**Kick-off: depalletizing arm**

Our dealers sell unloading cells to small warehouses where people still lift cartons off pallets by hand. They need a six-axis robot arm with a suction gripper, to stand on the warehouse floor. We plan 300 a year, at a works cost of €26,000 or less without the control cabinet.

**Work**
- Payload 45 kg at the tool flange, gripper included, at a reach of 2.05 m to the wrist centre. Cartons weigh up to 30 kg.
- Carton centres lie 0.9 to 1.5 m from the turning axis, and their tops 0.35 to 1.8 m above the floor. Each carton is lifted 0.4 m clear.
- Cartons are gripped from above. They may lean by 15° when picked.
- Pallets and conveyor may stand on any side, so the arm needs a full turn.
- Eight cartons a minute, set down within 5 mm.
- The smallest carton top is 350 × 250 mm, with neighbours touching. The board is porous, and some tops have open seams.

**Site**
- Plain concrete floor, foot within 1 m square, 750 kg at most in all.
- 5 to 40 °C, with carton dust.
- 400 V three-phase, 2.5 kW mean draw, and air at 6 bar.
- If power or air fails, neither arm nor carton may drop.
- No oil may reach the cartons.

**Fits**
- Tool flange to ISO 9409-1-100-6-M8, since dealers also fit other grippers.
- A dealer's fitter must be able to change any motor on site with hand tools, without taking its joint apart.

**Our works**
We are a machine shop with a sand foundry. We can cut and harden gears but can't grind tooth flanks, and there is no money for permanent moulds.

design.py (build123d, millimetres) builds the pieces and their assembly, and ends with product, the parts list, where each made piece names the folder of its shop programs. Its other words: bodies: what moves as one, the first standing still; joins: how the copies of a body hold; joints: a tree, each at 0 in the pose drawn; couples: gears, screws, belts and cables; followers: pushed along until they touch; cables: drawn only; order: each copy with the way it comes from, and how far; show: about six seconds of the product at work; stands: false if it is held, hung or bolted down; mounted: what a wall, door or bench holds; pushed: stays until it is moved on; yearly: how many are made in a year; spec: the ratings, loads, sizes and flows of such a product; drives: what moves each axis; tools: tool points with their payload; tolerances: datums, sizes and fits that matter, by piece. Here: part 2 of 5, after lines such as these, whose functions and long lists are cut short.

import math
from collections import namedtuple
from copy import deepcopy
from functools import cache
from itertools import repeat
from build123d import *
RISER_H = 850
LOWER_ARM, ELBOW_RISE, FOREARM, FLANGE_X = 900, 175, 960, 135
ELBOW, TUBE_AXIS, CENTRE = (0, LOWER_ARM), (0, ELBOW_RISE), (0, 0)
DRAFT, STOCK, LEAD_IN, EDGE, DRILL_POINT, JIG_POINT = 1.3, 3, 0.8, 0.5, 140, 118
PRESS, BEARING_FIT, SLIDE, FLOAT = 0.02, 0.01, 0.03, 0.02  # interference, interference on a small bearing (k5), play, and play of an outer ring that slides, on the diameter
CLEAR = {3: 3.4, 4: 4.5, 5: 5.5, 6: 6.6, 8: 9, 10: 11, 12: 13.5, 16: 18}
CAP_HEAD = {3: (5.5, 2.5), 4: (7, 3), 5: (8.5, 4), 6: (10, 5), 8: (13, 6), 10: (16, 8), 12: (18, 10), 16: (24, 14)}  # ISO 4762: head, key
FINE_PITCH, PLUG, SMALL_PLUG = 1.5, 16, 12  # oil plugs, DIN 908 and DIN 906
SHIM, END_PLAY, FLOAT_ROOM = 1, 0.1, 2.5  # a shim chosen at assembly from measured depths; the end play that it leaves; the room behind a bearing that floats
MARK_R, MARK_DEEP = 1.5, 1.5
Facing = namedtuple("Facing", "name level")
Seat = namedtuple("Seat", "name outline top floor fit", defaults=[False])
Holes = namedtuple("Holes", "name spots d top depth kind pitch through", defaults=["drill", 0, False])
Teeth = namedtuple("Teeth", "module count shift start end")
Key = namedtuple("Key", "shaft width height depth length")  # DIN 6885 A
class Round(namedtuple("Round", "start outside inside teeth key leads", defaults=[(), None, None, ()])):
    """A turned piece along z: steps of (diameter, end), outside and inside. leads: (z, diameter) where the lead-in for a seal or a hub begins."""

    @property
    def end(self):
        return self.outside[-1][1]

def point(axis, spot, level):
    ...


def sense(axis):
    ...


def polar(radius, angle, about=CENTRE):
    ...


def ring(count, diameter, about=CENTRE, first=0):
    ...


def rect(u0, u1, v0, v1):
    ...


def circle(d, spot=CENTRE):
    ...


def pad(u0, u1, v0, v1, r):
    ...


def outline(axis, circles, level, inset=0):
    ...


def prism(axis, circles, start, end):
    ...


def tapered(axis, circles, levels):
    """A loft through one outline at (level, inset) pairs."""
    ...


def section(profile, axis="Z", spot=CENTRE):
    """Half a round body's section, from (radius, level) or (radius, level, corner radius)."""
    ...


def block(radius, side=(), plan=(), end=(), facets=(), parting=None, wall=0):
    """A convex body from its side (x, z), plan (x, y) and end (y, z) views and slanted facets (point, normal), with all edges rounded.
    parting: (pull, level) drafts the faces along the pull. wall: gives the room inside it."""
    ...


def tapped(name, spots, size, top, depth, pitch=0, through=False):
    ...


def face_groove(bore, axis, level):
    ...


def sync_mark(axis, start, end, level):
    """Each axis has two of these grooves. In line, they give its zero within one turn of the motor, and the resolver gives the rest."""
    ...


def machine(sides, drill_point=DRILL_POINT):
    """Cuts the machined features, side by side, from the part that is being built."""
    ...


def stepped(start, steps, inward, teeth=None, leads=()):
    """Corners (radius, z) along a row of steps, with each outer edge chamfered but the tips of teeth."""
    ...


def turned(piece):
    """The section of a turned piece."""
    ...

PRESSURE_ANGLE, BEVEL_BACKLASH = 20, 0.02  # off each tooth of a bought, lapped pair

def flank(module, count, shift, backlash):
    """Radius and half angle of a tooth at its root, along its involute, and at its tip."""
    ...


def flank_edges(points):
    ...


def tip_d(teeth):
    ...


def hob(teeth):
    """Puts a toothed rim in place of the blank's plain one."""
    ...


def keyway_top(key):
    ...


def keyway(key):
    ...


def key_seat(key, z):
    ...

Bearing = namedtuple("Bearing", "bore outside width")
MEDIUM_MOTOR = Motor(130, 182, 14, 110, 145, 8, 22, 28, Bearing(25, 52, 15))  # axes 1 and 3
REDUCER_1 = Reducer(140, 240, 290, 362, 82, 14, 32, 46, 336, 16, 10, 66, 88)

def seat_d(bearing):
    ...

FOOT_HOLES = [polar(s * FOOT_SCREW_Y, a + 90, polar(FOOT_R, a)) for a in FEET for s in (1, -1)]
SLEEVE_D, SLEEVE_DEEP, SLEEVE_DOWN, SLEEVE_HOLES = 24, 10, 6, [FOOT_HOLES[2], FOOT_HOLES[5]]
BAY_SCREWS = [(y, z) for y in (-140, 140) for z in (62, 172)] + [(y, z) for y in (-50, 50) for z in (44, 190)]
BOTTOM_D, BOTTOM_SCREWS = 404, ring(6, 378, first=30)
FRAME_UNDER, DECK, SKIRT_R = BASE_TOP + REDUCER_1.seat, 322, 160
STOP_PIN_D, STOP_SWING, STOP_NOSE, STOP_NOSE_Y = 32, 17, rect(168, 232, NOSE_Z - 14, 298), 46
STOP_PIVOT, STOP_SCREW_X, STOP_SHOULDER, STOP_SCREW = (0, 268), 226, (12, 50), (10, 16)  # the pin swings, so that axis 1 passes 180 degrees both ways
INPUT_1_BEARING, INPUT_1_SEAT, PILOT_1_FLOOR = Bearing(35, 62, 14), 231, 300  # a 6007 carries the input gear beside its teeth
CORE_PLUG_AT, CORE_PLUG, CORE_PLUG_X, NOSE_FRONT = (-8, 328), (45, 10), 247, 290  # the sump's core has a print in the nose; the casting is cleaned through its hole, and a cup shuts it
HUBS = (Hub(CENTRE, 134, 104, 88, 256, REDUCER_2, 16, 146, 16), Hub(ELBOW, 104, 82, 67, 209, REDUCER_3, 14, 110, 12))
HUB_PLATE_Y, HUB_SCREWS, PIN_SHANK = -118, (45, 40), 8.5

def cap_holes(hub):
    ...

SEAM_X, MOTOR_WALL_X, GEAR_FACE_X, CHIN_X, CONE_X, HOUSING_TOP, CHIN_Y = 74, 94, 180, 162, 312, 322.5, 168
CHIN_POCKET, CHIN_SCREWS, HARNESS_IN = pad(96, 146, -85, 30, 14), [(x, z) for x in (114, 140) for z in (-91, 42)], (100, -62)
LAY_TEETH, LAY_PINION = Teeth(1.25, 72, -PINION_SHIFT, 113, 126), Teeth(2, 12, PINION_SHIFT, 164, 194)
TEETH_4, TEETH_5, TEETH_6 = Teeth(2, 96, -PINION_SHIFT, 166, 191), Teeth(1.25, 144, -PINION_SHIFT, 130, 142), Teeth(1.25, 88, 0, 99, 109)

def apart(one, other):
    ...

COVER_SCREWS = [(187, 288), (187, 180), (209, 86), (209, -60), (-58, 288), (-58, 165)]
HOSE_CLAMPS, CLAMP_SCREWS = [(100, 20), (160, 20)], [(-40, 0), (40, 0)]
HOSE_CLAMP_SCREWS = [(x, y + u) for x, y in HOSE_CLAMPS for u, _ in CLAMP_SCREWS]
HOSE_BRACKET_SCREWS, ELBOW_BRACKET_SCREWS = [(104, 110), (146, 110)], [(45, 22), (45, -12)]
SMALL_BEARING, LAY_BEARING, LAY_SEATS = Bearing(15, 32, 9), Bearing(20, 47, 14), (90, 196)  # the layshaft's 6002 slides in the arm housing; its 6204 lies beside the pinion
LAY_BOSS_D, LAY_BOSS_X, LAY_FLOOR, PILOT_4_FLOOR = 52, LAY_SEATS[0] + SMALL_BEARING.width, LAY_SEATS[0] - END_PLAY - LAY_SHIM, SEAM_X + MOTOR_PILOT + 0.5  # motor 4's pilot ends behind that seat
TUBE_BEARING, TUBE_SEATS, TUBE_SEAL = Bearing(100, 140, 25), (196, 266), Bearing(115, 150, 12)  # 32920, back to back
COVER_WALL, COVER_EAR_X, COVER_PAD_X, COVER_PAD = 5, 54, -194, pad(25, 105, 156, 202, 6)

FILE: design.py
COVER_LOBES = (  # over the wrist motors, over motor 3, and between them
    dict(side=[(130, 126), (130, 331), (-128, 323), (-162, 292), (-192, 205), (-194, 134)], plan=[(-200, -52), (130, -66), (130, 195), (-160, 175), (-200, 140)], facets=[((74, 168, 330), (-0.08, 1, 1.1))]),
    dict(side=[(-153, 22), (-124, -72), (-28, -101), (130, -106), (130, 168), (-153, 84)], plan=[(-160, 13), (130, 5), (130, 217), (-122, 200), (-160, 168)]),
    dict(side=[(-150, 30), (130, 70), (130, 200), (-186, 190)], plan=[(-200, 16), (130, 8), (130, 192), (-156, 172), (-200, 134)]),
)
COVER_SIDES = {
    "+X": [Facing("seam", SEAM_X), Seat("relief at the ring", pad(-85, 36, -115, 154, 12), SEAM_X, SEAM_X - 9), Holes("screws", COVER_SCREWS, CLEAR[6], SEAM_X, 23)],
    "-X": [Facing("rating plate pad", COVER_PAD_X)],
}


@cache
def cover_body():
    seam = Plane.YZ.offset(SEAM_X + STOCK)
    with BuildPart() as part:
        upper, lower, between = (block(20, **lobe).split(seam, Keep.BOTTOM) for lobe in COVER_LOBES)
        add(lower)
        add(between)
        fillet([edge for edge in part.edges(Select.NEW) if edge.bounding_box().min.X < SEAM_X], 14)
        add(upper)
        add(tapered("X", COVER_PAD, [(-190, 0), (COVER_PAD_X - 2, 0.5)]))
        for spot in COVER_SCREWS:
            add(tapered("X", circle(19, spot), [(SEAM_X + 10, -0.5), (COVER_EAR_X, 0.5)]))
            add(tapered("X", circle(15, spot), [(COVER_EAR_X, 0), (-200, -5)]), mode=Mode.SUBTRACT)  # the scallops run out slowly, for the sand's draft
        split(bisect_by=seam, keep=Keep.BOTTOM)
    return part.part


@cache
def cover_room():
    with BuildPart() as part:
        for lobe in COVER_LOBES:
            add(block(20, wall=COVER_WALL, **lobe))
        for spot in COVER_SCREWS:
            add(tapered("X", circle(23, spot), [(140, 1), (-200, -6)]), mode=Mode.SUBTRACT)
        add(tapered("Y", pad(-70, 125, -69, 69, 8), [(-5, 0), (30, 0)]))
        split(bisect_by=Plane.YZ.offset(SEAM_X + STOCK), keep=Keep.BOTTOM)
        extrude(part.faces().sort_by(Axis.X)[-1], 30)
    return part.part


def make_motor_cover():
    with BuildPart() as part:
        add(cover_body())
        add(cover_room(), mode=Mode.SUBTRACT)
        machine(COVER_SIDES)
    return part.part


# ---------------------------------------------------------------- forearm tube, ductile iron; its z is the forearm's x
TUBE_END, WRIST_PILOT, WRIST_R = 781, 104, 85
SHAFT_5_BEARING, SHAFT_5_SEAT, SHAFT_5_SEAL = Bearing(30, 55, 13), TEETH_4.start, Bearing(35, 47, 7)  # a 6006 floats in wheel 4
PINION_BEARING, PINION_SEAT, PINION_SEAL = Bearing(50, 72, 12), 775, Bearing(45, 62, 7)  # a 61910 on the hub of bevel pinion 5 locates both drive shafts
SEAL_RING_X, TUBE_COLLAR = TUBE_SEATS[1] + TUBE_BEARING.width, CONE_X + 2
TUBE_BODY = [(0, 188), (53, 193), (53, TUBE_COLLAR - 10), (58, TUBE_COLLAR - 6), (81, TUBE_COLLAR - 3), (81, 326, 6), (58, 362, 70), (48, 694, 24), (WRIST_R, 728, 14), (WRIST_R, TUBE_END + 3), (54, TUBE_END + 8), (0, TUBE_END + 14)]
TUBE_ROOM = [(0, 150), (26, 152), (26, 224), (41, 236), (41, 312), (52, 336, 20), (50, 362, 30), (40, 698, 20), (70, 730, 6), (70, 748, 6), (26, 752), (26, 830), (0, 832)]
TUBE_REAR = Round(TUBE_SEATS[0] - SHIM, [(TUBE_BEARING.bore + PRESS, TUBE_COLLAR)], [(60, TUBE_SEATS[0] + 8)])
SEAL_RING = Round(SEAL_RING_X, [(TUBE_SEAL.bore, TUBE_COLLAR)], [(TUBE_BEARING.bore - PRESS, TUBE_COLLAR)], leads=[(SEAL_RING_X, 109.5)])  # the seal's hardened track, and the front bearing's shoulder
TUBE_FRONT = Round(PINION_SEAT - 9, [(WRIST_PILOT - 0.04, PINION_SEAT + PINION_BEARING.width)], [(PINION_SEAL.outside, PINION_SEAT), (PINION_BEARING.outside + FLOAT, PINION_SEAT + PINION_BEARING.width)])
WHEEL_4_HOLES, RETAINER_SCREWS = ring(8, 80), ring(3, 82)
WRIST_SCREWS = [polar(72, a + b) for a in (90, 270) for b in (-20, 0, 20)]
WRIST_DOWEL, WRIST_O_RING = [polar(72, 30)], 116
TUBE_SIDES = {
    "-Z": [tapped("wheel 4", WHEEL_4_HOLES, 8, TUBE_REAR.start, 18)],
    "+Z": [tapped("wrist", WRIST_SCREWS, 8, TUBE_END, 17), Holes("dowel", WRIST_DOWEL, 8, TUBE_END, 11, "ream"), tapped("bearing retainers", RETAINER_SCREWS, 5, TUBE_FRONT.end, 12.5)],
    "+Y": [Holes("sync mark", [(0, TUBE_COLLAR + 4)], 2 * MARK_R, 81, MARK_DEEP)],
}


@cache
def tube_turned():
    rear, front = stepped(*TUBE_REAR[:2], 1)[:-2], stepped(*TUBE_FRONT[:2], 1)[2:]
    (bore, deep), seats = TUBE_REAR.inside[0], [(PINION_SEAL.outside / 2, TUBE_FRONT.start), *stepped(TUBE_FRONT.start, TUBE_FRONT.inside, -1)[2:]]
    with BuildPart() as part:
        revolve(section(TUBE_BODY), Axis.Z)
        revolve(section(TUBE_ROOM), Axis.Z, mode=Mode.SUBTRACT)
        revolve(section([(0, 180), (0, deep), (bore / 2, deep), (bore / 2, TUBE_REAR.start + EDGE), (bore / 2 + EDGE, TUBE_REAR.start), *rear, (rear[-1][0], TUBE_COLLAR), (90, TUBE_COLLAR), (90, 180)]), Axis.Z, mode=Mode.SUBTRACT)
        revolve(section([(0, 800), (90, 800), (90, TUBE_END), (front[0][0], TUBE_END), *front, *seats[::-1], (0, TUBE_FRONT.start)]), Axis.Z, mode=Mode.SUBTRACT)
    return part.part


def make_forearm_tube():
    with BuildPart() as part:
        add(tube_turned())
        machine(TUBE_SIDES, JIG_POINT)
    return part.part


# ---------------------------------------------------------------- wrist: fork and tilt housing in ductile iron, covers in aluminium
FORK_REAR, FORK_HEADS, CHEEK_IN, CHEEK_FLOOR, CHEEK_Y, NOSE_R = TUBE_END - FOREARM, -163, 47, 67, 78, 55
SIDE_PINION, TILT_TEETH, CROSS_TEETH = Teeth(2, 39, 0.4, 71, 91), Teeth(2, 79, -0.4, 71, 89), Teeth(2, 79, -0.4, 78, 91)
SIDE_AT = (-apart(SIDE_PINION, TILT_TEETH), 0)
CHEEK = [(0, 0, 96), (-90, 48, 30), (-140, 22, 33), (-140, -22, 33), (-90, -48, 30)]
CHEEK_ROOM = [(0, 0, 81.5), (*SIDE_AT, 43.5)]  # as milled in the covers; 1.5 wider as cast in the fork
CHEEK_SCREWS = [(x, s * z) for x, z in (polar(90, 30), polar(90, 92), (-92, 66), (-160, 32)) for s in (1, -1)]
CHEEK_DOWELS = [(-122, 55), (-122, -55)]
TILT_BEARING, TILT_SEAL, TILT_SEAT_Y = Bearing(90, 115, 13), Bearing(85, 110, 7), 56  # 71818, back to back
SIDE_BEARING, SIDE_SEATS = Bearing(55, 63, 20), (46, 93)  # HK5520 in the fork; the cover slides over a 6002, which takes the bevel's thrust
FORK_FLAT, FORK_PLUG = 58, (-136, 0)  # filling and draining the wrist, above and below, ahead of the screws' heads


def cheek_side(s):
    return [Seat("cover face", pad(-176, 110, -110, 110, 30), s * (WRIST_R + 1), s * CHEEK_Y), Seat("tilt bearing", circle(seat_d(TILT_BEARING)), s * CHEEK_FLOOR, s * TILT_SEAT_Y, True),
            Seat("seal", circle(TILT_SEAL.outside), s * TILT_SEAT_Y, s * (CHEEK_IN - 2), True), Seat("side bearing", circle(seat_d(SIDE_BEARING), SIDE_AT), s * CHEEK_FLOOR, s * SIDE_SEATS[0], True),
            Seat("bevel hub way", circle(SIDE_BEARING.bore + 2, SIDE_AT), s * SIDE_SEATS[0], s * 32), tapped("cover", CHEEK_SCREWS, 5, s * CHEEK_Y, 11.5), Holes("dowels", CHEEK_DOWELS, 5, s * CHEEK_Y, 7, "ream")]


def fork_top(s):  # one flat for three screw heads, above and below
    return [Seat("screw face", pad(FORK_HEADS, FORK_HEADS + 22, -41, 41, 8), s * (WRIST_R + 1), s * FORK_FLAT), Holes("plug face", [FORK_PLUG], 25, s * (FORK_FLAT + STOCK), STOCK, "flat"),
            tapped("oil plug", [FORK_PLUG], SMALL_PLUG, s * FORK_FLAT, 10, FINE_PITCH, True)]


FORK_SIDES = {
    "-X": [Facing("joint face", FORK_REAR), Seat("pilot", circle(WRIST_PILOT), FORK_REAR, FORK_REAR + 8, True), face_groove(WRIST_O_RING, "-X", FORK_REAR),
           Holes("screws", WRIST_SCREWS, CLEAR[8], FORK_REAR, 21), Holes("dowel", WRIST_DOWEL, 8, FORK_REAR, 11, "ream")],
    "+Y": cheek_side(1), "-Y": cheek_side(-1), "+Z": [*fork_top(1), sync_mark("+Z", (0, CHEEK_IN), (0, 51), 90)], "-Z": fork_top(-1),
}


@cache
def fork_body():
    parting = ("Z", 0)
    with BuildPart() as part:
        revolve(section([(0, FORK_REAR - 6), (WRIST_R, FORK_REAR - 6), (WRIST_R, -150, 60), (68, -58), (0, -58)], "X"), Axis.X)
        add(block(0, plan=rect(FORK_REAR - 4.5, 0, -100, 100), end=rect(-300, 300, -150, 150), parting=parting), mode=Mode.INTERSECT)
        for s in (1, -1):
            add(tapered("Y", CHEEK, [(s * 44, 11), (s * 57, 0), (s * 90, 1)]) & block(0, plan=rect(-300, 300, -CHEEK_Y - 5, CHEEK_Y + 5), end=rect(-300, 300, -150, 150), parting=parting))
        gap = [(0, -150), (CHEEK_IN + 3, -150), (CHEEK_IN - 0.5, 0), (CHEEK_IN + 3, 150), (-CHEEK_IN - 3, 150), (0.5 - CHEEK_IN, 0), (-CHEEK_IN - 3, -150)][1:]
        slot = Solid.extrude(Face(Wire.make_polygon([point("X", p, -200) for p in gap])), (400, 0, 0))
        add(slot - block(0, rect(-300, FORK_HEADS + 4, -200, 200), rect(-400, 0, -100, 100), parting=parting) - prism("Y", [(*SIDE_AT, NOSE_R), (-200, 0, NOSE_R + 3)], -60, 60), mode=Mode.SUBTRACT)
        add(tapered("Z", circle(21, FORK_PLUG), [(-FORK_FLAT - STOCK, 0), (0, -1.5), (FORK_FLAT + STOCK, 0)]))
    return part.part


@cache
def fork_rooms():
    with BuildPart() as root:
        add(tapered("Y", [(*SIDE_AT, NOSE_R - 6), (-130, 0, NOSE_R - 6)], [(-38, 12), (-28, 0), (28, 0), (38, 12)]))
        revolve(section([(0, -225), (48, -223), (48, -160), (36, -140), (0, -140)], "X"), Axis.X)
        add(prism("X", pad(-20, 20, -48.5, 48.5, 10), FORK_REAR + 9, -130))
    with BuildPart() as cheeks:
        add(prism("Y", circle(TILT_SEAL.outside - 6), -CHEEK_Y, CHEEK_Y))
        for s in (1, -1):
            add(prism("Y", [(x, z, r + 1.5) for x, z, r in CHEEK_ROOM], s * CHEEK_FLOOR, s * 120))
        add(block(0, plan=rect(-300, 300, -112, 112), end=rect(-300, 300, -150, 150), parting=("Z", 0)), mode=Mode.INTERSECT)
    return [root.part, cheeks.part]


def make_wrist_fork():
    with BuildPart() as part:
        add(fork_body())
        add(fork_rooms(), mode=Mode.SUBTRACT)
        machine(FORK_SIDES)
    return part.part


CHEEK_HEADS, CHEEK_PAD_Y = 88, 107
CHEEK_PAD = [(SIDE_AT[0], -30, 23), (SIDE_AT[0], 30, 23)]
CHEEK_PAD_HOLES = [(SIDE_AT[0] + x, z) for x in (-9, 9) for z in (-34, 34)]  # for the user's equipment
DOWEL_SLOT = [(CHEEK_DOWELS[1][0], CHEEK_DOWELS[1][1] + v, (5 + SLIDE) / 2) for v in (-1, 1)]  # in line with the other dowel
WRIST_COVER_SIDES = {
    "-Y": [Facing("joint face", CHEEK_Y), Seat("gear room", CHEEK_ROOM, CHEEK_Y, SIDE_SEATS[1]),
           Seat("side bearing", circle(SMALL_BEARING.outside + FLOAT, SIDE_AT), SIDE_SEATS[1], SIDE_SEATS[1] + SMALL_BEARING.width + SHIM, True),
           Holes("screws", CHEEK_SCREWS, CLEAR[5], CHEEK_Y, 21.5), Holes("dowel", CHEEK_DOWELS[:1], 5, CHEEK_Y, 7, "ream"), Seat("dowel slot", DOWEL_SLOT, CHEEK_Y, CHEEK_Y + 7)],
    "+Y": [Facing("equipment pad", CHEEK_PAD_Y), Holes("screw pockets", CHEEK_SCREWS, 9.5, 100, 100 - CHEEK_HEADS, "flat"), tapped("equipment", CHEEK_PAD_HOLES, 5, CHEEK_PAD_Y, 7)],
}


@cache
def wrist_cover_body():
    with BuildPart() as part:
        add(tapered("Y", CHEEK, [(CHEEK_Y - STOCK, 0.5), (99, 3)]))
        fillet(part.edges().group_by(Axis.Y)[-1], 9)
        revolve(section([(0, 95), (84, 95), (80, 98.5, 10), (44, 104.5, 4), (41, 106.5, 2), (0, 106.5)], "Y"), Axis.Y)
        add(tapered("Y", CHEEK_PAD, [(95, -1), (CHEEK_PAD_Y + 2, 1)]))
    return part.part


@cache
def wrist_cover_room():
    with BuildPart() as part:
        add(tapered("Y", CHEEK_ROOM, [(CHEEK_Y - 25, 3), (CHEEK_Y - STOCK, 2), (SIDE_SEATS[1] - 2, 2.5)]))
        revolve(section([(0, 90), (70, 90), (66, 94), (22, 101), (0, 101)], "Y"), Axis.Y)
    return part.part


@cache
def make_wrist_cover():
    with BuildPart() as part:
        add(wrist_cover_body())
        add(wrist_cover_room(), mode=Mode.SUBTRACT)
        machine(WRIST_COVER_SIDES)
    return part.part


BARREL_R, BARREL_Y, BARREL_BORE, NECK_D, NECK_X, NECK_BORE, TILT_PLUG = 60, 44, 56, 80, 52, 54, 20
TRUNNION_HOLES, GEARHEAD_SCREWS = ring(12, 68, first=15), ring(12, 72, first=15)
TILT_SIDES = {
    "+Y": [Facing("trunnion face", BARREL_Y), Seat("trunnion pilots, in line", circle(BARREL_BORE), BARREL_Y, -BARREL_Y - 5, True), tapped("trunnion", TRUNNION_HOLES, 6, BARREL_Y, 11.5),
           sync_mark("+Y", (0, BARREL_R - 4), (0, BARREL_R + 2), BARREL_Y)],
    "-Y": [Facing("wheel face", -BARREL_Y), Seat("lead-in", circle(BARREL_BORE), -BARREL_Y, 2 - BARREL_Y, True), tapped("wheel", TRUNNION_HOLES, 6, -BARREL_Y, 11.5)],
    "+X": [Facing("gearhead face", NECK_X), Seat("gearhead pilot", circle(NECK_BORE), NECK_X, 5, True), tapped("gearhead", GEARHEAD_SCREWS, 4, NECK_X, 9.5)],
    "-X": [Holes("plug face", [CENTRE], 26, -BARREL_R, 3, "flat"), tapped("oil plug", [CENTRE], TILT_PLUG, 3 - BARREL_R, 31, FINE_PITCH, True)],
}


@cache
def tilt_body():
    with BuildPart() as part:
        revolve(section(rect(0, BARREL_R, -BARREL_Y - 6, BARREL_Y + 6), "Y"), Axis.Y)
        revolve(section(rect(0, NECK_D / 2, 0, NECK_X + 20), "X"), Axis.X)
        fillet(part.edges(Select.NEW), 3)
        add(block(0, plan=rect(-100, NECK_X + 3.5, -BARREL_Y - 4, BARREL_Y + 4), end=rect(-100, 100, -100, 100), parting=("Z", 0)), mode=Mode.INTERSECT)
    return part.part


@cache
def tilt_room():
    barrel, neck = BARREL_BORE / 2 - STOCK, NECK_BORE / 2 - STOCK
    with BuildPart() as part:
        revolve(section([(0, -82), (barrel, -80), (barrel, 80), (0, 82)], "Y"), Axis.Y)
        revolve(section([(0, 0), (neck, 0), (neck, 87), (0, 89)], "X"), Axis.X)
    return part.part


def make_tilt_housing():
    with BuildPart() as part:
        add(tilt_body())
        add(tilt_room(), mode=Mode.SUBTRACT)
        machine(TILT_SIDES)
    return part.part


# ---------------------------------------------------------------- riser, welded from S235
RISER_TUBE, RISER_WALL, RISER_FLANGE, RISER_TOP = 610, 10, (900, 520, 20), (600, 200, 29.7)  # outside, hole, thickness
ANCHORS, ANCHOR_D = ring(8, 800, first=22.5), 22  # M20 floor anchors
RISER_TOP_SIDES = {"+Z": [Holes("guide sleeves", SLEEVE_HOLES, SLEEVE_D, 0, SLEEVE_DOWN, "ream"), tapped("robot", FOOT_HOLES, 16, 0, RISER_TOP[2], through=True)]}
GUIDE_SLEEVE = Round(0, [(SLEEVE_D - 0.04, SLEEVE_DOWN + SLEEVE_DEEP - 0.5)], [(17, SLEEVE_DOWN + SLEEVE_DEEP - 0.5)])


def flat_piece(shape, thickness, *openings):
    """A piece of sheet from its outline and its openings, each a list of outlines."""
    with BuildPart() as part:
        with BuildSketch():
            add(outline("Z", shape, 0))
            add([outline("Z", opening, 0) for group in openings for opening in group], mode=Mode.SUBTRACT)
        extrude(amount=thickness)
    return part.part


def drilled_plate(shape, start, end, sides, opening=None):
    with BuildPart() as part:
        add(prism("Z", shape, start, end))
        if opening:
            add(prism("Z", opening, start, end), mode=Mode.SUBTRACT)
        machine(sides)
    return part.part


def circles(d, spots):
    return [circle(d, spot) for spot in spots]


def round_piece(piece, sides=None):
    """A turned piece with its teeth, keyway and milled features."""
    with BuildPart() as part:
        revolve(turned(piece), Axis.Z)
        if sides:
            machine(sides)
        if piece.key:
            keyway(piece.key)
        if piece.teeth:
            hob(piece.teeth)
    return part.part


def make_riser_flange():
    outside, hole, thickness = RISER_FLANGE
    return flat_piece(circle(outside), thickness, [circle(hole)], circles(ANCHOR_D, ANCHORS))


def make_riser_tube():
    return flat_piece(circle(RISER_TUBE), RISER_H - RISER_FLANGE[2] - RISER_TOP[2], [circle(RISER_TUBE - 2 * RISER_WALL)])


def make_riser_top():
    outside, hole, thickness = RISER_TOP
    with BuildPart() as part:
        with BuildSketch():
            Circle(outside / 2)
            Circle(hole / 2, mode=Mode.SUBTRACT)
        extrude(amount=-thickness)
        machine(RISER_TOP_SIDES, JIG_POINT)
    return part.part


@cache
def make_guide_sleeve():
    return round_piece(GUIDE_SLEEVE)


# ---------------------------------------------------------------- axis 1: cable tube, oil cover and stop pin
CABLE_TUBE_END = -104  # the whole lead-in lies below the seal
CABLE_TUBE = Round(CABLE_TUBE_END, [(REDUCER_1.bore - 1, -14), (REDUCER_1.bore + 3 * PRESS, 7), (78, 9.5)], [(58, 9.5)], leads=[(CABLE_TUBE_END, 61)])
INPUT_HOUSING = Round(INPUT_1_SEAT - 1, [(80, PILOT_1_FLOOR), (MEDIUM_MOTOR.pilot + 3 * PRESS, DECK - 9.5)],
                      [(INPUT_1_BEARING.outside + FLOAT, INPUT_1_SEAT + INPUT_1_BEARING.width + 2), (66, DECK - 9.5)])  # hangs in the pilot of motor 1, under its spigot
OIL_COVER_D, OIL_COVER, OIL_COVER_Z = 304, 12, -87  # shuts reducer 1 from below, on flange sealant
REGISTER, OIL_OUTLET = (REDUCER_1.pilot - 1, 3), (-70, 95)  # the rim that centres it on the reducer's case: diameter, height
CABLE_TUBE_SEAL, OIL_COVER_HOLE = Bearing(CABLE_TUBE.outside[0][0], 85, 10), 78
OIL_COVER_SCREWS = tapped("oil cover", ring(8, 274, first=22.5), 6, OIL_COVER_Z, 11)
OIL_COVER_SIDES = {"+Z": [Seat("register", circle(REGISTER[0]), REGISTER[1], 0, True), Seat("seal", circle(CABLE_TUBE_SEAL.outside), 0, -CABLE_TUBE_SEAL.width, True),
                          Holes("screws", OIL_COVER_SCREWS.spots, CLEAR[6], 0, OIL_COVER + 1), tapped("oil drain", [OIL_OUTLET], SMALL_PLUG, 0, OIL_COVER, FINE_PITCH, True)]}
STOP_PIN = Round(-112, [(STOP_PIN_D, 14)])
STOP_PIN_SIDES = {"+X": [Holes("pivot", [CENTRE], STOP_SHOULDER[0] + 0.3, STOP_PIN_D / 2, STOP_PIN_D + 1)]}


def make_cable_tube():
    return round_piece(CABLE_TUBE)


def make_input_housing():
    return round_piece(INPUT_HOUSING)


def make_oil_cover():
    return drilled_plate(circle(OIL_COVER_D), -OIL_COVER, REGISTER[1], OIL_COVER_SIDES, circle(OIL_COVER_HOLE))


def make_stop_pin():
    return round_piece(STOP_PIN, STOP_PIN_SIDES)


# ---------------------------------------------------------------- plates, brackets and boards
SHEET, HOSE_SHEET, BEND_R, GROMMET_HOLE, HARNESS_D = 3, 4, 4, 48, 31
PANEL = pad(-150, 150, 35, 199, 12)  # the connector plate, in (y, z) of the base
POWER_AT, POWER_WINDOW, POWER_HOLES = (-100, 117), (36, 86), [(u, v) for u in (-16, 16) for v in (-51.5, 51.5)]  # size 16 B housing
LINK_AT, BUS_AT, AIR_AT, SOCKET_THREAD = (-54, 78), (-54, 117), (-54, 156), 20
BOARD, BOARD_CORNER, STANDOFF, STANDOFF_D, BUTTON_HOLE = 1.6, 2, 12, 4.2, 12  # boards and battery hang behind the plate
Board = namedtuple("Board", "at width height")
BRAKE_BOARD, MEASURING_BOARD, BATTERY = Board((48, 152), 144, 48), Board((26, 92), 100, 64), Board((102, 92), 36, 64)
BUTTONS, BRAKE_PLUGS = [(20 * (k - 2.5), 12) for k in range(6)], [(-54, -13), (-20, -13)]
LINK_PLUG, RESOLVER_PLUGS, BATTERY_PLUG = (-31, -20), [(-4, -20), (26, -20)], (40, 8)
ELBOW_EYE, ELBOW_WEB_Y, HOSE_LEG_Y = (295, 48), 17, 199


def moved_by(spots, by):
    return [(u + by[0], v + by[1]) for u, v in spots]


def board_holes(board):
    u, v = board.width / 2 - 4.5, board.height / 2 - 4.5
    return ([] if board is BATTERY else rect(-u, u, -v, v)) + ([] if board is MEASURING_BOARD else [(0, -v), (0, v)])


STANDOFFS = [spot for board in (BRAKE_BOARD, MEASURING_BOARD, BATTERY) for spot in moved_by(board_holes(board), board.at)]
PANEL_HOLES = [Holes("standoffs", STANDOFFS, STANDOFF_D, SHEET, SHEET + 1)]

def centred(at, width, height, r):
    return pad(at[0] - width / 2, at[0] + width / 2, at[1] - height / 2, at[1] + height / 2, r)


def connector_plate_blank():
    return flat_piece(PANEL, SHEET, [centred(POWER_AT, *POWER_WINDOW, 2)], circles(CLEAR[6], BAY_SCREWS), circles(SOCKET_THREAD + 0.5, [LINK_AT, BUS_AT, AIR_AT]),
                      circles(BUTTON_HOLE, moved_by(BUTTONS, BRAKE_BOARD.at)), circles(CLEAR[4], moved_by(POWER_HOLES, POWER_AT)))


def make_connector_plate():
    with BuildPart() as part:
        add(connector_plate_blank())
        machine({"+Z": PANEL_HOLES})
    return part.part


def make_bottom_plate():
    return flat_piece(circle(BOTTOM_D - 8), SHEET, circles(CLEAR[6], BOTTOM_SCREWS))


def hub_cap(hub):
    return flat_piece(circle(2 * hub.cap - 2), SHEET, [circle(GROMMET_HOLE)], circles(CLEAR[5], cap_holes(hub._replace(at=CENTRE))))


def make_shoulder_cap():
    return hub_cap(HUBS[0])


def make_elbow_cap():
    return hub_cap(HUBS[1])


def make_chin_plate():
    return flat_piece(pad(95, 150, -99, 50, 12), SHEET, circles(CLEAR[5], CHIN_SCREWS))


def bent(axis, centre, start, end, first, thickness=SHEET):
    """A quarter bend about an axis, from the angle first."""
    inner, outer = ([point(axis, polar(r, first + a, centre), start) for a in (0, 45, 90)] for r in (BEND_R, BEND_R + thickness))
    edges = [Edge.make_three_point_arc(*inner), Edge.make_line(inner[2], outer[2]), Edge.make_three_point_arc(*outer[::-1]), Edge.make_line(outer[0], inner[0])]
    extrude(Face(Wire(edges)), end - start, dir=point(axis, CENTRE, 1))


def flange_of(axis, level, corners, *openings, thickness=SHEET):
    """One flat flange of a bent piece, from corners (u, v) or (u, v, radius)."""
    face = Face(Wire.make_polygon([point(axis, corner[:2], level) for corner in corners]))
    for u, v, r in (corner for corner in corners if len(corner) > 2):
        face = face.fillet_2d(r, [face.vertices().sort_by_distance(point(axis, (u, v), level))[0]])
    extrude(face - [outline(axis, opening, level) for group in openings for opening in group], thickness, dir=point(axis, CENTRE, 1))


def make_hose_bracket():
    """Carries the hose clamps on the arm housing, and the lines that climb its left side."""
    rear, front, y, z = 98, 146, HOSE_LEG_Y - BEND_R, HOUSING_TOP - BEND_R
    with BuildPart() as part:
        flange_of("Z", HOUSING_TOP, [(84, -30, 8), (176, -30, 8), (176, 90, 30), (front, 165, 20), (front, y), (rear, y), (rear, 165, 20), (84, 90, 30)], circles(CLEAR[6], HOSE_CLAMP_SCREWS + HOSE_BRACKET_SCREWS), thickness=HOSE_SHEET)
        bent("X", (y, z), rear, front, 0, HOSE_SHEET)
        flange_of("Y", HOSE_LEG_Y, [(rear, z), (rear, 165, 8), (front - 16, 165, 8), (front, 240, 30), (front, z)], [centred((x, v), 5, 10, 2) for x in (106, 130) for v in (225, 285)], thickness=HOSE_SHEET)
    return part.part


def make_elbow_bracket():
    """Holds the harness where it crosses under the forearm."""
    low, high, x, y, (u, v) = -24, 34, CHIN_X + SHEET + BEND_R, ELBOW_WEB_Y + SHEET + BEND_R, ELBOW_EYE
    with BuildPart() as part:
        flange_of("X", CHIN_X, [(y, low), (58, low, 8), (58, high, 8), (y, high)], circles(CLEAR[6], ELBOW_BRACKET_SCREWS))
        bent("Z", (x, y), low, high, 180)
        flange_of("Y", ELBOW_WEB_Y, [(x, low), (x + 20, low, 20), (u + 34, v - 30, 30), (u + 34, v + 34, 30), (u - 10, v + 34, 30), (x + 20, high, 20), (x, high)], [circle(GROMMET_HOLE, ELBOW_EYE)])
    return part.part


def bare_board(board):
    return flat_piece(centred(CENTRE, board.width, board.height, BOARD_CORNER), BOARD, circles(3.2, board_holes(board)))


def make_brake_board():
    return bare_board(BRAKE_BOARD)


def make_measuring_board():
    return bare_board(MEASURING_BOARD)


# ---------------------------------------------------------------- wrist drive: shafts and wheels
KEY_12, KEY_15, KEY_25 = Key(12, 4, 4, 2.5, 16), Key(15, 5, 5, 3, 32), Key(25, 8, 7, 4, 20)
KEY_30 = Key(30, 8, 7, 4, 20)
APEX_X, PINION_5_HUB, SHAFT_5_END, SHAFT_6_END, SHAFT_6_START = FOREARM + SIDE_AT[0], 762, 795, 817, 104
THRUST_WASHER = 1.5
THRUST_ROOM = END_PLAY / 2 + THRUST_WASHER + SHIM  # at each end of shaft 5; the front shim sets the mesh of bevel pinion 6, the rear one the end play of shaft 6
NEEDLE_BEARING, SHAFT_6_SEAL, CROSS_BEARING, CROSS_SEATS = Bearing(12, 18, 12), Bearing(12, 18, 5), Bearing(25, 42, 12), (50, 65)  # HK1212; 32905, back to back
NEEDLE_SEATS = (TEETH_5.start, SHAFT_5_END - NEEDLE_BEARING.width, PINION_5_HUB - NEEDLE_BEARING.width - 1)  # the front two carry the overhung pinion
HUB_SEATS, HUB_RELIEF = (NEEDLE_SEATS[0] + NEEDLE_BEARING.width + 1, NEEDLE_SEATS[1] - 0.5), 29.5  # shaft 5 is relieved over the cups at its ends, so that neither a hub nor a key bears on them
SHAFT_5_O_RING, SHAFT_5_NOSE, NOSE_LENGTH, NOSE_LEAD = (27, 1.5), 27.6, 3, 26.8  # an O-ring on shaft 5's nose keeps the wrist's oil from the bevel pinion's keyway
SHAFT_6_SEALS = (NEEDLE_SEATS[0] + NEEDLE_BEARING.width + 0.5, NEEDLE_SEATS[2] - 0.5)  # their lips face the oil of the gear case and of the wrist
JOURNAL_Y, TRUNNION_Y, CROSS_END, MITRE_WEB = TILT_SEAT_Y + TILT_BEARING.width, CROSS_SEATS[1] + CROSS_BEARING.width, 88, (19, 27)

LAYSHAFT_KEYS, SHAFT_5_KEYS, SHAFT_6_KEYS, CROSS_KEYS = [117], [155, 772], [115, 806.5], [38]
LAY_SHOULDER, LAY_COLLAR = 135, (28, 141)  # a forked anvil slides in between wheels 4 and 5 and backs the collar, while lay wheel and rear bearing are pressed on
LAYSHAFT = Round(LAY_SEATS[0] + 0.3, [(SMALL_BEARING.bore + BEARING_FIT, LAY_SHOULDER), LAY_COLLAR, (19, LAY_PINION.start), (tip_d(LAY_PINION), LAY_PINION.end), (LAY_BEARING.bore + BEARING_FIT, LAY_SEATS[1] + LAY_BEARING.width - 0.3)], teeth=LAY_PINION)
LAYSHAFT_SIDES = {"+X": [key_seat(KEY_15, z) for z in LAYSHAFT_KEYS], "-Z": [tapped("drawing screw", [CENTRE], 5, LAYSHAFT.start, 8)]}  # in a repair, away from the press, a screw draws the warmed lay wheel and the rear bearing on
LAY_WHEEL = Round(LAY_BOSS_X, [(23, LAY_BOSS_X + 2), (28, LAY_TEETH.start), (tip_d(LAY_TEETH), LAY_TEETH.end), (28, LAY_SHOULDER)], [(SMALL_BEARING.bore, LAY_SHOULDER)], LAY_TEETH, KEY_15)

WHEEL_4_HEADS, SHAFT_5_SHOULDER, SHAFT_5_SEAL_AT = 180, SHAFT_5_SEAT + SHAFT_5_BEARING.width, 183
WHEEL_4 = Round(TEETH_4.start, [(tip_d(TEETH_4), TEETH_4.end), (110, TUBE_REAR.start), (TUBE_REAR.inside[0][0] - SLIDE, TUBE_SEATS[0] + 7)],
                [(SHAFT_5_BEARING.outside + FLOAT, SHAFT_5_SHOULDER + FLOAT_ROOM), (SHAFT_5_SEAL.outside, SHAFT_5_SEAL_AT + SHAFT_5_SEAL.width), (42, TUBE_SEATS[0] + 7)], TEETH_4)
WHEEL_4_SIDES = {"-Z": [Holes("screws", WHEEL_4_HOLES, CLEAR[8], WHEEL_4.start, 31), Holes("heads", WHEEL_4_HOLES, 14, WHEEL_4.start, WHEEL_4_HEADS - WHEEL_4.start, "flat")]}
WHEEL_5 = Round(TEETH_5.start, [(tip_d(TEETH_5), TEETH_5.end), (52, SHAFT_5_SEAT - 4), (42, SHAFT_5_SEAT)], [(SHAFT_5_BEARING.bore - PRESS, SHAFT_5_SEAT)], TEETH_5, KEY_30)
WHEEL_6 = Round(TEETH_6.start, [(tip_d(TEETH_6), TEETH_6.end), (24, TEETH_5.start - THRUST_ROOM)], [(22, SHAFT_6_START), (KEY_12.shaft - BEARING_FIT, TEETH_5.start - THRUST_ROOM)], TEETH_6, KEY_12)

SHAFT_5 = Round(TEETH_5.start, [(HUB_RELIEF, HUB_SEATS[0]), (SHAFT_5_BEARING.bore + BEARING_FIT, SHAFT_5_SHOULDER), (SHAFT_5_SEAL.bore, TUBE_SEATS[0]), (36, PINION_5_HUB - 0.5),
                                (SHAFT_5_BEARING.bore + BEARING_FIT, HUB_SEATS[1]), (HUB_RELIEF, SHAFT_5_END - NOSE_LENGTH), (SHAFT_5_NOSE, SHAFT_5_END)],
                [(seat_d(NEEDLE_BEARING), SHAFT_6_SEALS[0] + SHAFT_6_SEAL.width), (16, SHAFT_6_SEALS[1] - SHAFT_6_SEAL.width), (seat_d(NEEDLE_BEARING), SHAFT_5_END)],
                leads=[(SHAFT_5_SHOULDER, 33), *((z, HUB_RELIEF) for z in HUB_SEATS), (SHAFT_5_END, NOSE_LEAD)])
SHAFT_5_SIDES = {"+X": [key_seat(KEY_30, z) for z in SHAFT_5_KEYS]}
SHAFT_6 = Round(SHAFT_6_START, [(NEEDLE_BEARING.bore, SHAFT_5.inside[0][1] + 3), (14, SHAFT_5.inside[1][1] - 3), (NEEDLE_BEARING.bore, SHAFT_6_END)], leads=[(SHAFT_6_START, 10.2), (SHAFT_6_END, 10.2)])  # the needles run on h5
SHAFT_6_SIDES = {"+X": [key_seat(KEY_12, z) for z in SHAFT_6_KEYS], "-Z": [tapped("end screw", [CENTRE], 4, SHAFT_6.start, 10)], "+Z": [tapped("end screw", [CENTRE], 4, SHAFT_6.end, 8)]}

# A bevel wheel is centred on the side shaft's spigot, and six screws from outside draw it home and clamp it. Its back is ground to its measured mounting distance.
BEVEL_BACK, BEVEL_SPIGOT, BEVEL_HEADS, BEVEL_SCREWS = 44, 22, 82, ring(6, 38)
BEVEL_HOLES = tapped("side shaft", BEVEL_SCREWS, 8, BEVEL_BACK, 15)
SIDE_SHAFT = Round(BEVEL_BACK - 4, [(BEVEL_SPIGOT - SLIDE, BEVEL_BACK), (SIDE_BEARING.bore, SIDE_PINION.start), (tip_d(SIDE_PINION), SIDE_PINION.end), (19, SIDE_SEATS[1]),
                                    (SMALL_BEARING.bore + BEARING_FIT, SIDE_SEATS[1] + SMALL_BEARING.width - 0.3)], teeth=SIDE_PINION)
SIDE_SHAFT_SIDES = {"+Z": [Holes("heads", BEVEL_SCREWS, 14, SIDE_PINION.end, SIDE_PINION.end - BEVEL_HEADS, "flat"), Holes("screws", BEVEL_SCREWS, CLEAR[8], BEVEL_HEADS, BEVEL_HEADS - BEVEL_BACK + 1)]}
TRUNNION_STEPS = [(BARREL_BORE - SLIDE, BARREL_Y), (TILT_SEAL.bore, TILT_SEAT_Y - 0.5), (TILT_BEARING.bore + PRESS, JOURNAL_Y + SHIM)]  # the seal's track passes clear through the bearing
TRUNNION_LEADS = [(BARREL_Y, 80.5)]
TILT_WHEEL = Round(BARREL_Y - 6, [*TRUNNION_STEPS, (97, TILT_TEETH.start), (tip_d(TILT_TEETH), TILT_TEETH.end)], teeth=TILT_TEETH, leads=TRUNNION_LEADS)
TRUNNION = Round(BARREL_Y - 6, [*TRUNNION_STEPS, (97, TRUNNION_Y)], [(44, CROSS_SEATS[0] - 1), (seat_d(CROSS_BEARING), CROSS_SEATS[0] + CROSS_BEARING.width), (38, CROSS_SEATS[1]), (seat_d(CROSS_BEARING), TRUNNION_Y)],
                 leads=TRUNNION_LEADS)


def trunnion_sides(top, *more):
    return {"+Z": [Holes("screws", TRUNNION_HOLES, CLEAR[6], top, top - BARREL_Y + 1), *more, Holes("heads", TRUNNION_HOLES, 10.5, top, top - JOURNAL_Y, "flat")]}


PRESS_PIN_HOLES = Holes("press pins", ring(3, TILT_BEARING.outside), CLEAR[6], TILT_TEETH.end, TILT_TEETH.end - TILT_TEETH.start + 1)  # the press reaches the bearing's outer ring through the wheel
TILT_WHEEL_SIDES, TRUNNION_SIDES = trunnion_sides(TILT_TEETH.end, PRESS_PIN_HOLES), trunnion_sides(TRUNNION_Y)
HEX, HEX_START = 21, TRUNNION_Y + 2.5  # the cross wheel is centred on the journal and driven by a hexagon
HEX_FLATS = [Seat("drive flat", [(*polar(s * 8, angle + 90, polar((HEX - SLIDE) / 2 + 7, angle)), 7) for s in (-1, 1)], CROSS_END, HEX_START - 0.2) for angle in range(30, 360, 60)]
CROSS_SHAFT = Round(MITRE_WEB[1] + 0.5, [(CROSS_BEARING.bore + BEARING_FIT, CROSS_END - 0.5)])
CROSS_SHAFT_SIDES = {"+X": [key_seat(KEY_25, z) for z in CROSS_KEYS],
                     "-Z": [tapped("end screw", [CENTRE], 8, CROSS_SHAFT.start, 15)], "+Z": [tapped("end screw", [CENTRE], 8, CROSS_END - 0.5, 15), *HEX_FLATS]}
CROSS_WHEEL = Round(TRUNNION_Y, [(34, CROSS_TEETH.start), (tip_d(CROSS_TEETH), CROSS_TEETH.end)], [(CROSS_BEARING.bore, HEX_START), (HEX - 0.4, CROSS_END), (34, CROSS_TEETH.end)], CROSS_TEETH)

# The tool flange is ISO 9409-1-100-6-M8: Ø125 outside, Ø63 H7 centring bore, six M8 on Ø100, Ø8 H7 pin hole.
FLANGE_D, FLANGE_THICK, FLANGE_BORE, FLANGE_HOLES, FLANGE_PIN = 125, 14, 63, ring(6, 100, first=30), [(50, 0)]
CARRIER_6_FACE, CARRIER_6_D, CARRIER_6_BORE, FLANGE_HEADS = 115, 52, 20, 122.5  # the output of reducer 6
CARRIER_6_HOLES = tapped("tool flange", ring(8, 40), 6, CARRIER_6_FACE, 10.5)
TOOL_FLANGE = Round(CARRIER_6_FACE - 4, [(CARRIER_6_BORE - SLIDE, CARRIER_6_FACE), (CARRIER_6_D, FLANGE_X - FLANGE_THICK), (FLANGE_D, FLANGE_X)], [(0, FLANGE_X - 6), (FLANGE_BORE, FLANGE_X)])
TOOL_FLANGE_SIDES = {"+Z": [tapped("tool", FLANGE_HOLES, 8, FLANGE_X, FLANGE_THICK, through=True), Holes("pin", FLANGE_PIN, 8, FLANGE_X, 9, "ream"),
                            Holes("heads", CARRIER_6_HOLES.spots, 10.5, FLANGE_X - 6, FLANGE_X - 6 - FLANGE_HEADS, "flat"), Holes("screws", CARRIER_6_HOLES.spots, CLEAR[6], FLANGE_HEADS, FLANGE_HEADS - CARRIER_6_FACE + 1)],
                     "-X": [sync_mark("-X", (0, FLANGE_X - FLANGE_THICK), (0, FLANGE_X - 7), -FLANGE_D / 2)]}


def make_seal_ring():
    return round_piece(SEAL_RING)


def make_layshaft():
    return round_piece(LAYSHAFT, LAYSHAFT_SIDES)


def make_lay_wheel():
    return round_piece(LAY_WHEEL)


def make_wheel_4():
    return round_piece(WHEEL_4, WHEEL_4_SIDES)


def make_wheel_5():
    return round_piece(WHEEL_5)


def make_wheel_6():
    return round_piece(WHEEL_6)


def make_shaft_5():
    return round_piece(SHAFT_5, SHAFT_5_SIDES)


def make_shaft_6():
    return round_piece(SHAFT_6, SHAFT_6_SIDES)


@cache
def make_side_shaft():
    return round_piece(SIDE_SHAFT, SIDE_SHAFT_SIDES)


def make_tilt_wheel():
    return round_piece(TILT_WHEEL, TILT_WHEEL_SIDES)


def make_trunnion():
    return round_piece(TRUNNION, TRUNNION_SIDES)


def make_cross_shaft():
    return round_piece(CROSS_SHAFT, CROSS_SHAFT_SIDES)


def make_cross_wheel():
    with BuildPart() as part:
        add(round_piece(CROSS_WHEEL))
        with BuildSketch(Plane.XY.offset(CROSS_WHEEL.start)):
            RegularPolygon(HEX / 2, 6, major_radius=False)
        extrude(amount=CROSS_END - CROSS_WHEEL.start, mode=Mode.SUBTRACT, clean=False)
    return part.part


def make_tool_flange():
    return round_piece(TOOL_FLANGE, TOOL_FLANGE_SIDES)


# ---------------------------------------------------------------- gripper, aluminium; z runs from the tool flange to the cups
# From the hose arm down it is one unit, built and leak-tested on the bench. Two pins place it under the adapter, and four screws from above hold it
ADAPTER_Z, ARM_Z, COLUMN_Z, CARRIER_Z, EJECTOR_Z, CUP_PLATE_Z, CUP_Z = 30, 42, 145, 160, 211, 226, 250
ADAPTER_HEADS, MOUNT_HEADS, TIE_HEADS, EJECTOR_HEADS, COLLAR = 14, 22, 150.5, 217, (10, 3)  # collar: round each screw on top of an ejector; diameter, height
COLUMN, COLUMN_WALL, COLUMN_R, GRIP_CLAMP = 120, 6, 10, (-150, -20)
TIES, MOUNT_SCREWS, MOUNT_PINS = rect(-49.5, 49.5, -49.5, 49.5), rect(-66, 66, -24, 24), ring(2, 100)  # the ties lie in the column's corners, and place it
ZONES = [(x, y) for y in (75, -75) for x in (-70, 0, 70)]
ZONE_SCREWS, ZONE_PORTS, BOX_SCREWS = [(-20, 0), (20, 0)], [(0, -37.5), (0, 37.5)], [(-40, 95), (40, 95)]
EJECTOR_SCREWS, CUPS = ([spot for zone in ZONES for spot in moved_by(spots, zone)] for spots in (ZONE_SCREWS, ZONE_PORTS))
CARRIER, CUP_PLATE = centred(CENTRE, 200, 176, 12), centred(CENTRE, 210, 300, 12)
ADAPTER = Round(-5, [(FLANGE_BORE - SLIDE, 0), (FLANGE_D, MOUNT_HEADS), (156, ADAPTER_Z)], [(50, ADAPTER_Z)])
ADAPTER_SIDES = {"+Z": [Holes("flange screws", FLANGE_HOLES, CLEAR[8], ADAPTER_Z, ADAPTER_Z + 1), Holes("heads", FLANGE_HOLES, 14, ADAPTER_Z, ADAPTER_Z - ADAPTER_HEADS, "flat"),
                        Holes("gripper screws", MOUNT_SCREWS, CLEAR[8], ADAPTER_Z, ADAPTER_Z - MOUNT_HEADS + 1), Holes("pins", MOUNT_PINS, 8, ADAPTER_Z, ADAPTER_Z + 1, "ream")]}
HOSE_ARM = [(66, -52, 12), (66, 52, 12), (-66, 52, 12), (GRIP_CLAMP[0] - 36, GRIP_CLAMP[1], 20), (-66, -52, 12)]
HOSE_ARM_SIDES = {"+Z": [tapped("ties and gripper screws", TIES + MOUNT_SCREWS, 8, ARM_Z, ARM_Z - ADAPTER_Z, through=True), Holes("pins", MOUNT_PINS, 8, ARM_Z, ARM_Z - ADAPTER_Z + 1, "ream"),
                         Holes("hose clamp", moved_by(CLAMP_SCREWS, GRIP_CLAMP), CLEAR[6], ARM_Z, ARM_Z - ADAPTER_Z + 1)]}
COLUMN_SIDES = {axis: [tapped("boxes", BOX_SCREWS, 5, sense(axis) * COLUMN / 2, COLUMN_WALL, through=True)] for axis in ("+Y", "-Y")}
CARRIER_SIDES = {"+Z": [Holes("ties", TIES, CLEAR[8], CARRIER_Z, 16), Holes("heads", TIES, 14, CARRIER_Z, CARRIER_Z - TIE_HEADS, "flat"),
                        Holes("ejector collars", EJECTOR_SCREWS, COLLAR[0], CARRIER_Z, COLLAR[1] + 0.5, "flat"), tapped("ejectors", EJECTOR_SCREWS, 6, CARRIER_Z, CARRIER_Z - COLUMN_Z, through=True)]}
CUP_PLATE_SIDES = {"+Z": [tapped("cups", CUPS, 12, CUP_PLATE_Z, CUP_PLATE_Z - EJECTOR_Z, through=True), Holes("ejector screws", EJECTOR_SCREWS, CLEAR[6], CUP_PLATE_Z, 16),
                          Holes("heads", EJECTOR_SCREWS, 11, CUP_PLATE_Z, CUP_PLATE_Z - EJECTOR_HEADS, "flat")]}


def make_adapter():
    return round_piece(ADAPTER, ADAPTER_SIDES)


def make_hose_arm():
    return drilled_plate(HOSE_ARM, ADAPTER_Z, ARM_Z, HOSE_ARM_SIDES, circle(50))


def make_column():
    inside = COLUMN - 2 * COLUMN_WALL
    return drilled_plate(centred(CENTRE, COLUMN, COLUMN, COLUMN_R), ARM_Z, COLUMN_Z, COLUMN_SIDES, centred(CENTRE, inside, inside, COLUMN_R - COLUMN_WALL))


def make_ejector_carrier():
    return drilled_plate(CARRIER, COLUMN_Z, CARRIER_Z, CARRIER_SIDES)


def make_cup_plate():
    return drilled_plate(CUP_PLATE, EJECTOR_Z, CUP_PLATE_Z, CUP_PLATE_SIDES)


# ---------------------------------------------------------------- bought: fasteners, bearings and seals
@cache
def make_ring(bore, outside, start, end):
    with BuildPart() as part:
        revolve(section(rect(bore / 2, outside / 2, start, end)), Axis.Z)
    return part.part


def socket_screw(profile, key, deep):
    with BuildPart() as part:
        revolve(section(profile), Axis.Z)
        with BuildSketch(Plane.XY.offset(profile[-1][1])):
            RegularPolygon(key / 2, 6, major_radius=False)
        extrude(amount=-deep, mode=Mode.SUBTRACT)
    return part.part


def shank(d, length):
    return [(0, -length), (d / 2 - EDGE, -length), (d / 2, EDGE - length), (d / 2, 0)]


@cache
def make_screw(standard, d, length):
    head, key = CAP_HEAD[d]
    if standard == "ISO7380":
        r = {5: 4.75, 6: 5.25}[d]
        return socket_screw([*shank(d, length), (r, 0), (r, 0.3 * d, 0.15 * d), (0.4 * d, 0.55 * d), (0, 0.55 * d)], key - 1, 0.35 * d)
    return socket_screw([*shank(d, length), (head / 2, 0), (head / 2, 0.9 * d), (0.45 * head, d), (0, d)], key, 0.55 * d)


@cache
def make_plug(d):
    """DIN 908, with its sealing ring."""
    return socket_screw([*shank(d, 12), (d / 2 + 2.5, 0), (d / 2 + 2.5, 3), (0, 3)], d / 2, 7)


def make_core_plug():
    """DIN 443: a cup, with its bottom on z = 0."""
    d, height, wall = CORE_PLUG[0] + 4 * PRESS, CORE_PLUG[1], 1.5
    with BuildPart() as part:
        revolve(section([(0, 0), (d / 2, 0, 2), (d / 2, height), (d / 2 - wall, height), (d / 2 - wall, wall, 0.5), (0, wall)]), Axis.Z)
    return part.part


@cache
def make_headless(d, length):
    """A set screw, or a DIN 906 plug, which seals in its thread."""
    return socket_screw([*shank(d, length), (0, 0)], d / 2, 0.4 * length)


def make_shoulder_screw():
    """ISO 7379."""
    (d, length), (thread, threaded) = STOP_SHOULDER, STOP_SCREW
    return socket_screw([*shank(thread, length + threaded)[:-1], (thread / 2, -length), (d / 2, -length), (d / 2, 0), (9, 0), (9, 9), (0, 9)], 6, 5)


@cache
def make_nut(d, across, height):
    with BuildPart() as part:
        with BuildSketch():
            RegularPolygon(across / 2, 6, major_radius=False)
            Circle(d / 2, mode=Mode.SUBTRACT)
        extrude(amount=height)
    return part.part


@cache
def make_dowel(d, length):
    return round_piece(Round(0, [(d, length)]))


@cache
def make_diamond_pin(d, length):
    """A locating pin: its shank is p6, and its head bears on two lands only, on its y axis; x points to the other locator."""
    with BuildPart() as part:
        revolve(turned(Round(0, [(d + PRESS, PIN_SHANK), (d - BEARING_FIT, length)])), Axis.Z)
        with BuildSketch(Plane.XY.offset(PIN_SHANK)):
            Rectangle(2 * d, 2 * d)
            Polygon((0.35 * d, 0), (0, 0.8 * d), (-0.35 * d, 0), (0, -0.8 * d), mode=Mode.SUBTRACT)
        extrude(amount=length, mode=Mode.SUBTRACT)
    return part.part


@cache
def make_key(key):
    with BuildPart() as part:
        with BuildSketch():
            SlotOverall(key.length, key.width, rotation=90)
        extrude(amount=key.height)
    return part.part


@cache
def make_o_ring(bore, cord):
    with BuildPart() as part:
        Torus((bore + cord) / 2, cord / 2)
    return part.part


@cache
def make_bearing(size, member, floating=False):
    """member: the "inner" ring, the "outer" one with its balls and shields, or the "whole". Where an outer ring of its shaft floats, the groove is drawn by which the balls keep it on the inner."""
    bore, outside, width = size.bore / 2, size.outside / 2, size.width
    low, high = bore + 0.32 * (outside - bore), outside - 0.3 * (outside - bore)
    groove = lambda r: [(r, 0.25 * width), (r - 1.2, 0.4 * width), (r - 1.2, 0.6 * width), (r, 0.75 * width)] if floating else []
    cage = [(high, width - 0.3), (low + 0.05, width - 0.3), *groove(low + 0.05)[::-1], (low + 0.05, 0.3), (high, 0.3)]
    rim = [(high, 0), (outside, 0, 0.3), (outside, width, 0.3), (high, width)]
    profile = {"inner": [(bore, 0, 0.3), (low, 0), *groove(low), (low, width), (bore, width, 0.3)], "outer": rim + cage,
               "whole": rim + [(high, width - 0.3), (low, width - 0.3), (low, width), (bore, width), (bore, 0), (low, 0), (low, 0.3), (high, 0.3)]}[member]
    with BuildPart() as part:
        revolve(section(profile), Axis.Z)
    return part.part


@cache
def make_needle_cup(size):
    bore, outside, width = size.bore / 2, size.outside / 2, size.width
    with BuildPart() as part:
        revolve(section([(bore + 1, 0), (outside, 0, 0.5), (outside, width, 0.5), (bore + 1, width), (bore + 1, width - 1), (outside - 1, width - 1), (outside - 1, 1), (bore + 1, 1)]), Axis.Z)
    return part.part


def make_needle_cage(size):
    return make_ring(size.bore + 0.06, size.outside - 2.05, 1.1, size.width - 1.1)


def thread_holes(holes):
    """Tapped holes in a bought part, from above."""
    return [make_ring(0, holes.d, holes.top - holes.depth, holes.top).moved(Pos(*spot)) for spot in holes.spots]


@cache
def make_seal(size):
    """A radial shaft seal to DIN 3760; its lip opens toward z = 0."""
    bore, outside, width = size.bore / 2, size.outside / 2, size.width
    lip = min(2, 0.4 * (outside - bore))
    with BuildPart() as part:
        revolve(section([(outside, 0), (outside, width), (bore + lip / 2, width), (bore, 2), (bore, 1), (bore + lip, 1), (bore + 1.25 * lip, width - 2), (outside - 0.75 * lip, width - 2), (outside - 0.75 * lip, 0)]), Axis.Z)
    return part.part


# ---------------------------------------------------------------- bought: bevel gears, apex at the origin
# hub and bore: corners (radius, distance from the apex), from the teeth to the back, and from the back forward. web: the face in front of the bore.
# Each is sold as a lapped pair with its mate, and a shim or its ground back sets it to its marked mounting distance.
Bevel = namedtuple("Bevel", "module count mate face shift hub bore web key keyed holes", defaults=[None, None, None, None])


def bands(*steps):
    """Corners from steps of (diameter, from, to)."""
    return [(d / 2, z) for d, *ends in steps for z in ends]


PINION_5_SHOULDER, PINION_5_TRACK, PINION_5_BACK = (APEX_X - x for x in (TUBE_FRONT.end + SHIM, PINION_SEAT - 0.5, PINION_5_HUB))
PINION_6_BACK, PINION_6_WEB, MITRE_BACK = APEX_X - SHAFT_5_END - THRUST_ROOM, 19, CROSS_SEATS[0] - SHIM
PINION_5 = Bevel(2.5, 18, 36, 14, 0.3, bands((42, 50), (54, 50, PINION_5_SHOULDER), (PINION_BEARING.bore + PRESS, PINION_5_SHOULDER, PINION_5_TRACK), (PINION_SEAL.bore, PINION_5_TRACK, PINION_5_BACK - 4), (41.5, PINION_5_BACK)),
                 bands((KEY_30.shaft - PRESS, PINION_5_BACK, APEX_X - SHAFT_5_END), (24, APEX_X - SHAFT_5_END, 34)), 34, KEY_30, (51, PINION_5_BACK))
PINION_6 = Bevel(2, 13, 26, 9, 0.3, bands((21, 30, PINION_6_BACK)), bands((KEY_12.shaft - BEARING_FIT, PINION_6_BACK, APEX_X - SHAFT_6_END), (CLEAR[4], APEX_X - SHAFT_6_END, PINION_6_WEB)), PINION_6_WEB, KEY_12, (APEX_X - SHAFT_6_END, PINION_6_BACK))
BEVEL_5, BEVEL_6 = (Bevel(pinion.module, pinion.mate, pinion.count, pinion.face, -pinion.shift, bands((52, root, BEVEL_BACK)), bands((BEVEL_SPIGOT, BEVEL_BACK, web)), web, holes=BEVEL_HOLES)
                    for pinion, root, web in ((PINION_5, 30, 20), (PINION_6, 20, 13)))
MITRE = Bevel(2, 24, 24, 10, 0, bands((38, 29, MITRE_BACK)), bands((KEY_25.shaft, MITRE_BACK, MITRE_WEB[1]), (CLEAR[8], *MITRE_WEB[::-1])), MITRE_WEB[0], KEY_25, (MITRE_WEB[1], MITRE_BACK))


def make_bevel(gear):
    cone = math.atan2(gear.count, gear.mate)
    distance, virtual = gear.module * math.hypot(gear.count, gear.mate) / 2, gear.count / math.cos(cone)
    heel = lambda r: (r * math.cos(cone), distance * math.cos(cone) - (r - gear.module * virtual / 2) * math.sin(cone))
    toe = lambda r: tuple(v * (1 - gear.face / distance) for v in heel(r))
    shape, step = flank(gear.module, virtual, gear.shift, BEVEL_BACKLASH), 360 / gear.count
    root, tip = shape[0][0], shape[-1][0]

    def gap_at(z):
        spot = lambda r, half, s: Vector(*polar(heel(r)[0] * z / heel(r)[1], step / 2 + s * (step / 2 - half / math.cos(cone))), z)
        left, right = ([spot(r, half, s) for r, half in [*shape, (tip + 1, shape[-1][1] / 2)]] for s in (-1, 1))
        flanks = [edge for side in (left, right) for edge in flank_edges(side[:-1])]
        return Wire([*flanks, Edge.make_line(left[0], right[0]), *Wire.make_polygon([left[-2], left[-1], right[-1], right[-2]], close=False).edges()])

    with BuildPart() as part:
        revolve(section([toe(root - 1), toe(tip), heel(tip), heel(root - 2.5), *gear.hub, *gear.bore, (toe(root - 2)[0], gear.web)]), Axis.Z)
        if gear.key:
            add(prism("Z", pad(0, keyway_top(gear.key), -gear.key.width / 2, gear.key.width / 2, 0.1), *gear.keyed), mode=Mode.SUBTRACT)
        if gear.holes:
            add(thread_holes(gear.holes), mode=Mode.SUBTRACT)
        gap = Solid.make_loft([gap_at(toe(tip + 2)[1]), gap_at(heel(root - 0.5)[1])], ruled=True)
        add([deepcopy(gap).rotate(Axis.Z, k * step) for k in range(gear.count)], mode=Mode.SUBTRACT, clean=False)
    return part.part


# ---------------------------------------------------------------- bought: servo motors, flange on z = 0 and shaft toward -z
O_CORD, O_GROOVE = 2.5, (2, 3.3)  # groove: depth, width
Layout = namedtuple("Layout", "bore gap stator shield brake end")


def layout(motor):
    """Radii of the stator and the air gap, and where stator, rear shield, brake and end cover lie."""
    at = lambda *shares: tuple(round(share * motor.length) for share in shares)
    return Layout(round(0.42 * motor.size), round(0.275 * motor.size), at(0.19, 0.57), at(0.65)[0], at(0.76, 0.85), at(0.86)[0])


def o_groove(pilot, z):
    rim, floor, half = (pilot - SLIDE) / 2, pilot / 2 - O_GROOVE[0], O_GROOVE[1] / 2
    return [(rim, z - half), (floor, z - half), (floor, z + half), (rim, z + half)]
